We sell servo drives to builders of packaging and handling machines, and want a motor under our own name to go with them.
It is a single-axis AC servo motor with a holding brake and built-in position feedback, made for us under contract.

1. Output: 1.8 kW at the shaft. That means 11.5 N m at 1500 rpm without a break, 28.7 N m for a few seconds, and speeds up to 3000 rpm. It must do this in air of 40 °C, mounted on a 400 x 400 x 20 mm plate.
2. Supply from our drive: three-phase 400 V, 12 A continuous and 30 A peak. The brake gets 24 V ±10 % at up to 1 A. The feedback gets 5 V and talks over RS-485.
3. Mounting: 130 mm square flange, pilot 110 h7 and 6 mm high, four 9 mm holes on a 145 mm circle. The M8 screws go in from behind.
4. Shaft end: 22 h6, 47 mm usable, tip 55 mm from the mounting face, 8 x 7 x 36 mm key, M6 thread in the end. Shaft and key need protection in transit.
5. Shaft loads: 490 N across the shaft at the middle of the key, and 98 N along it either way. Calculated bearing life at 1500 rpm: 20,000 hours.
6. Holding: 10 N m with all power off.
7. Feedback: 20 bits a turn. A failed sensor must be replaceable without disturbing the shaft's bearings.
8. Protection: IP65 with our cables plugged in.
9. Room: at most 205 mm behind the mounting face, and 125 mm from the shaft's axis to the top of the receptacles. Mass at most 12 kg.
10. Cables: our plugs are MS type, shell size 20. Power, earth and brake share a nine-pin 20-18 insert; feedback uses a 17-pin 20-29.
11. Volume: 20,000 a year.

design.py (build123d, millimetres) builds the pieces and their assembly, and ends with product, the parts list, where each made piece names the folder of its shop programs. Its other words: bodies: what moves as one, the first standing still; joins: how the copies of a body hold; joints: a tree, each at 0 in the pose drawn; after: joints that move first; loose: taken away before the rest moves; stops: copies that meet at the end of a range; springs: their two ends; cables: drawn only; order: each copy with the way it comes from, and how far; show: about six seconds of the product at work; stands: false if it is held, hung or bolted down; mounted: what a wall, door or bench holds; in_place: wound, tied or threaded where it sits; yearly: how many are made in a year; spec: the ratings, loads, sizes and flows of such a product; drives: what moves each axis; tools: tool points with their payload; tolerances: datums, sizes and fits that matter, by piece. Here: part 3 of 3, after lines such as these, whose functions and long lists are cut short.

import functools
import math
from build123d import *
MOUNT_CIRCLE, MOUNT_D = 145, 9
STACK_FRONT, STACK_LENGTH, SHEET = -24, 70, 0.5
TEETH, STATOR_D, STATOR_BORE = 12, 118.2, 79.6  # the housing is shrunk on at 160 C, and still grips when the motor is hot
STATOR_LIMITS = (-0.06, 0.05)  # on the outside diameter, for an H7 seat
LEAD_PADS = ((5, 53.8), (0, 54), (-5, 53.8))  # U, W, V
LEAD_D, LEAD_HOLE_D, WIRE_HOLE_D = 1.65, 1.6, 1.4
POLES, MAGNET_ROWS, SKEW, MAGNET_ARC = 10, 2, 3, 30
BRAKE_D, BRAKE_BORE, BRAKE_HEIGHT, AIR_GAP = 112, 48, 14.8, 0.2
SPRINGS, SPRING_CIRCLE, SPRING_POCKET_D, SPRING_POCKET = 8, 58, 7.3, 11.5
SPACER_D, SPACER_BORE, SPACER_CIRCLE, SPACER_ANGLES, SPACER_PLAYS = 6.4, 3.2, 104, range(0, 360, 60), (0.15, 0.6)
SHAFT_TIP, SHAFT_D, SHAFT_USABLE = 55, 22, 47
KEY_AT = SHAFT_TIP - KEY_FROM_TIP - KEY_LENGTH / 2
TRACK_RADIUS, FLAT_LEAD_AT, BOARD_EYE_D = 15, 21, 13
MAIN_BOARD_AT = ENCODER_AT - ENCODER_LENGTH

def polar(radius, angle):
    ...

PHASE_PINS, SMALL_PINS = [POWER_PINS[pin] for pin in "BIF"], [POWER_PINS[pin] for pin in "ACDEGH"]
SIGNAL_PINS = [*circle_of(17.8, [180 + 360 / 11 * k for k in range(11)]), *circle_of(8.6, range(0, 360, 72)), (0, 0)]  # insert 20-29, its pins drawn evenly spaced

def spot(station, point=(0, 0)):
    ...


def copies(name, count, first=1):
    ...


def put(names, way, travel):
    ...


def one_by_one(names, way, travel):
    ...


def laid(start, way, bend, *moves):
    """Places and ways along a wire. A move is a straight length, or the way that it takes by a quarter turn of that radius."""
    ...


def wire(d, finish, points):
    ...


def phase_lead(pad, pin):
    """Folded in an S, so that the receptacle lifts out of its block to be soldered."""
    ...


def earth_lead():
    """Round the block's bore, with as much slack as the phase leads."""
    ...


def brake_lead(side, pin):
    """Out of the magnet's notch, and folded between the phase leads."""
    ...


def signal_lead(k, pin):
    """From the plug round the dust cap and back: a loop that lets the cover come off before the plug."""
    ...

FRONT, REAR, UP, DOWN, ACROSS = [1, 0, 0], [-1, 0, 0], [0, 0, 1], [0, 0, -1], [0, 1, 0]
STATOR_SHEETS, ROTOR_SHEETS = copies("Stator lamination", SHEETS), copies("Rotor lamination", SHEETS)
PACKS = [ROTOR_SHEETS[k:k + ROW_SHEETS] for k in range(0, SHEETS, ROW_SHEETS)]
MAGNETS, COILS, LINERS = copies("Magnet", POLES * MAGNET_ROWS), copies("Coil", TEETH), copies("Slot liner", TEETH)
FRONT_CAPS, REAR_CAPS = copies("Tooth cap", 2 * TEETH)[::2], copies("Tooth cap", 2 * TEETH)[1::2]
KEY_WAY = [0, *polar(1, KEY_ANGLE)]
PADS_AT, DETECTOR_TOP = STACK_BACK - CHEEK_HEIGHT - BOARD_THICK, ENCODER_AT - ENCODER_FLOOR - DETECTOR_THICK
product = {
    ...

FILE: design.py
    # Supply, all from the drive's cabinet, which has the fuses, limits current and heat (I2t), and whose stop circuit cuts the first two rails:
    # - 3 x 400 V, 9 A rated and 24 A for a few seconds: power pins B, F, I (23 A steady) by 1 mm2 ETFE leads to the connection board's U, V, W and the twelve coils
    # - 24 V, 0.8 A from the drive's brake relay, which has the surge absorber: power pins G, H by 0.3 mm2 leads to the brake coil; without it the springs close the brake
    # - 5 V, 0.1 A: encoder pins to the encoder board's plug, with 0 V, the RS-485 pair and the shield; its 3.3 V feeds the detector board by the flat lead
    # - earth: power pin E by 1 mm2 to a lug on its own screw, on the housing's bare pad; the block's faced rails stand on that pad, the end shields
    #   on bare joint faces, and serrated washers bond each receptacle's shell to its screws
    # Each solder cup has a shrink sleeve, which isn't drawn
    "cables": [
        *[wire(LEAD_D, colour, phase_lead(pad, pin)) for pad, pin, colour in zip(LEAD_PADS, PHASE_PINS, ("red plastic", "black plastic", "white plastic"))],
        wire(LEAD_D, "green plastic", earth_lead()),
        *[wire(1.3, "yellow plastic", brake_lead(side, pin)) for side, pin in ((-1, "H"), (1, "G"))],
        *[wire(0.8, colour, signal_lead(k, pin))
          for k, pin, colour in zip(range(-2, 3), (10, 13, 0, 14, 1), ("red plastic", "black plastic", "blue plastic", "purple plastic", "grey plastic"))],
        # The flat lead is soldered to both boards before the code disc comes near; the main board swings open on it like a lid
        wire(0.3, "#c8861e plastic", laid(spot(DETECTOR_TOP, (0, FLAT_LEAD_AT)), REAR, (DETECTOR_TOP - MAIN_BOARD_AT) / 6, UP, 0.7, REAR, DOWN, 2.8, REAR, UP, REAR)),
    ],
    "order": [
        {"group": "stator", "steps": [
            {"put": STATOR_SHEETS[:1]}, *one_by_one(STATOR_SHEETS[1:], FRONT, 10),
            *one_by_one(LINERS, FRONT, 85), put(FRONT_CAPS, FRONT, 15), put(REAR_CAPS, REAR, 15),
            {"put": COILS, "in_place": "wound"}, put("Connection board-1", REAR, 15),
            {"put": ["Front potting-1"], "in_place": "poured"}, {"put": ["Rear potting-1"], "in_place": "poured"}]},  # in a mould, round a mandrel in the bore
        {"group": "housing", "steps": [
            {"put": ["Housing-1"]}, put("@stator", FRONT, 110), put(copies("Stator pin", 2), UP, 15),
            put("Window liner-1", UP, 15), put("Dowel-1", FRONT, 20), put("Dowel-2", REAR, 20)]},
        *[{"group": f"pack {row + 1}", "steps": [{"put": pack[:1]}, *one_by_one(pack[1:], FRONT, 10)]} for row, pack in enumerate(PACKS)],
        {"put": ["Shaft-1"]},  # the motor is built round its shaft, which stands in the nest and takes each bearing's press directly
        *one_by_one(["End plate-1", "@pack 1", "@pack 2", "End plate-2"], FRONT, 160),
        *[put(name, [0, *polar(1, 360 / POLES * k + k // POLES * SKEW)], 15) for k, name in enumerate(MAGNETS)],
        {"put": ["Rotor wrap-1"], "in_place": "wound"},
        put("Hub key-1", KEY_WAY, 15), put("Brake hub-1", REAR, 65), put("Circlip-2", REAR, 50),
        {"group": "front", "steps": [
            {"put": ["Front flange-1"]}, put(["Front bearing inner ring-1", "Front bearing outer ring-1"], REAR, 25),
            put("Bearing retainer-1", REAR, 20), put(copies("Retainer screw", 3), REAR, 25), put("O-ring-1", REAR, 10)]},
        put("@front", FRONT, 90), put("Circlip-1", FRONT, 70),  # a sleeve through the seal's bore presses on the inner ring
        put("@housing", REAR, 160), put(copies("Flange screw", 4), FRONT, 40),  # lowered over the rotor on guides, against the magnets' pull
        {"group": "brake", "steps": [
            {"put": ["Brake magnet-1"]}, put("Brake coil-1", FRONT, 15), put(copies("Brake spring", SPRINGS), FRONT, 15),
            put(copies("Brake spacer", len(SPACER_ANGLES)), FRONT, 15), put("Brake armature-1", FRONT, 15), put("Friction disc-1", FRONT, 15),
            put("Brake plate-1", FRONT, 15), put(copies("Brake plate screw", len(SPACER_ANGLES)), FRONT, 25)]},  # closed round a splined mandrel, which centres the disc
        put("@brake", REAR, 65),  # alone and without force: it is turned until the splines meet, and its leads are drawn up through the window
        put(["Rear bearing inner ring-1", "Rear bearing outer ring-1"], REAR, 35),  # pressed by its inner ring, with the shaft's tip on the anvil and the flange hanging free
        {"group": "rear", "steps": [{"put": ["Rear shield-1"]}, put("Wave washer-1", FRONT, 30), put("O-ring-2", FRONT, 15)]},
        put("@rear", REAR, 50), put(copies("Shield screw", 4), REAR, 40), put(copies("Brake screw", 4), REAR, 30),  # the shaft turns the brake to its holes
        {"group": "board", "steps": [{"put": ["Encoder board-1"]}, put("Encoder socket-1", REAR, 10), put("Emitter-1", FRONT, 10)]},
        {"group": "encoder", "steps": [  # built, closed and tested in a clean room
            {"put": ["Encoder body-1"]}, *[put([f"Encoder bearing {ring} ring-{k}" for ring in ("inner", "outer")], REAR, 25) for k in (1, 2)],
            put("Detector board-1", REAR, 15), put("Encoder hub-1", REAR, 25), put("Code disc-1", REAR, 20),
            put("@board", REAR, 15), put("Dust cap-1", REAR, 25), put(copies("Dust cap screw", 3), REAR, 20),
            put("Spring plate-1", FRONT, 10), put(copies("Spring plate screw", 2), FRONT, 12)]},
        put("@encoder", REAR, 25), put(copies("Post screw", 2), REAR, 40), put("Hub screw-1", REAR, 30),
        *[{"group": f"screw {k}", "steps": [{"put": [f"Receptacle screw-{k}"]}, put(f"Bonding washer-{k}", DOWN, 12)]} for k in range(1, 9)],
        {"group": "cover", "steps": [  # its receptacle comes wired, with the plug on its leads
            {"put": ["Encoder cover-1"]}, put("Receptacle gasket-2", UP, 10),
            put(["Encoder receptacle-1", "Encoder insert-1", *copies("Encoder contact", len(SIGNAL_PINS))], UP, 20),
            *one_by_one([f"@screw {k}" for k in range(5, 9)], UP, 35)]},
        put("Cover gasket-1", REAR, 50), put("Encoder plug-1", UP, 10), put("@cover", REAR, 55), put(copies("Cover screw", 4), REAR, 55),
        {"group": "earth screw", "steps": [{"put": ["Earth screw-1"]}, put("Earth washer-1", DOWN, 10)]},
        put("Earth lug-1", UP, 10), put("@earth screw", UP, 15),

        {"group": "block", "steps": [{"put": ["Connector block-1"]}, put("Block gasket-1", DOWN, 10)]},
        put("@block", UP, 20), put(copies("Block screw", 4), UP, 35), put("Receptacle gasket-1", UP, 25),
        put(["Power receptacle-1", "Power insert-1", *copies("Phase contact", len(PHASE_PINS)), *copies("Power contact", len(SMALL_PINS))], UP, 20),
        *one_by_one([f"@screw {k}" for k in range(1, 5)], UP, 35),
        put("Lip seal-1", FRONT, 65), put("Shaft key-1", KEY_WAY, 15), put("Shaft cap-1", FRONT, 60),
        put("Label-1", [0, -1, 0], 10), put("Rating plate-1", UP, 10),
        put("Hot surface sign-1", [0, -1, 0], 10), put("Hot surface sign-2", ACROSS, 10),
    ],
    "show": [{"move": {"cap": 60}, "seconds": 0.8}, {"move": {"brake": -AIR_GAP}, "seconds": 0.3}, {"move": {"shaft": 180}, "seconds": 0.8},
             {"move": {"shaft": 90}, "seconds": 0.6}, {"move": {"shaft": 1080}, "seconds": 2.2}, {"move": {"shaft": 720}, "seconds": 1},
             {"move": {"brake": 0}, "seconds": 0.3}],
    "tolerances": {"Stator lamination": {"features": [{"at": [STATOR_D / 2, 0, SHEET / 2], "size": list(STATOR_LIMITS)}]}},
    "stands": False,
    "mounted": ["Front flange-1"],
    "spec": {
        "grams": 10000,
        "volts": 400, "watts": 1800, "ip": 65,  # watts at the shaft
        "mates": [["Front flange-1", f"PCD {MOUNT_CIRCLE}"], ["Shaft-1", "M6"]],
        "loads": [{"joint": "shaft", "newton_metres": 28.7}, {"on": "Shaft-1", "newtons": 490, "way": [0, 0, -1], "at": spot(KEY_AT)},
                  {"on": "Shaft-1", "newtons": 98, "way": REAR, "at": spot(SHAFT_TIP)}],
    },
}
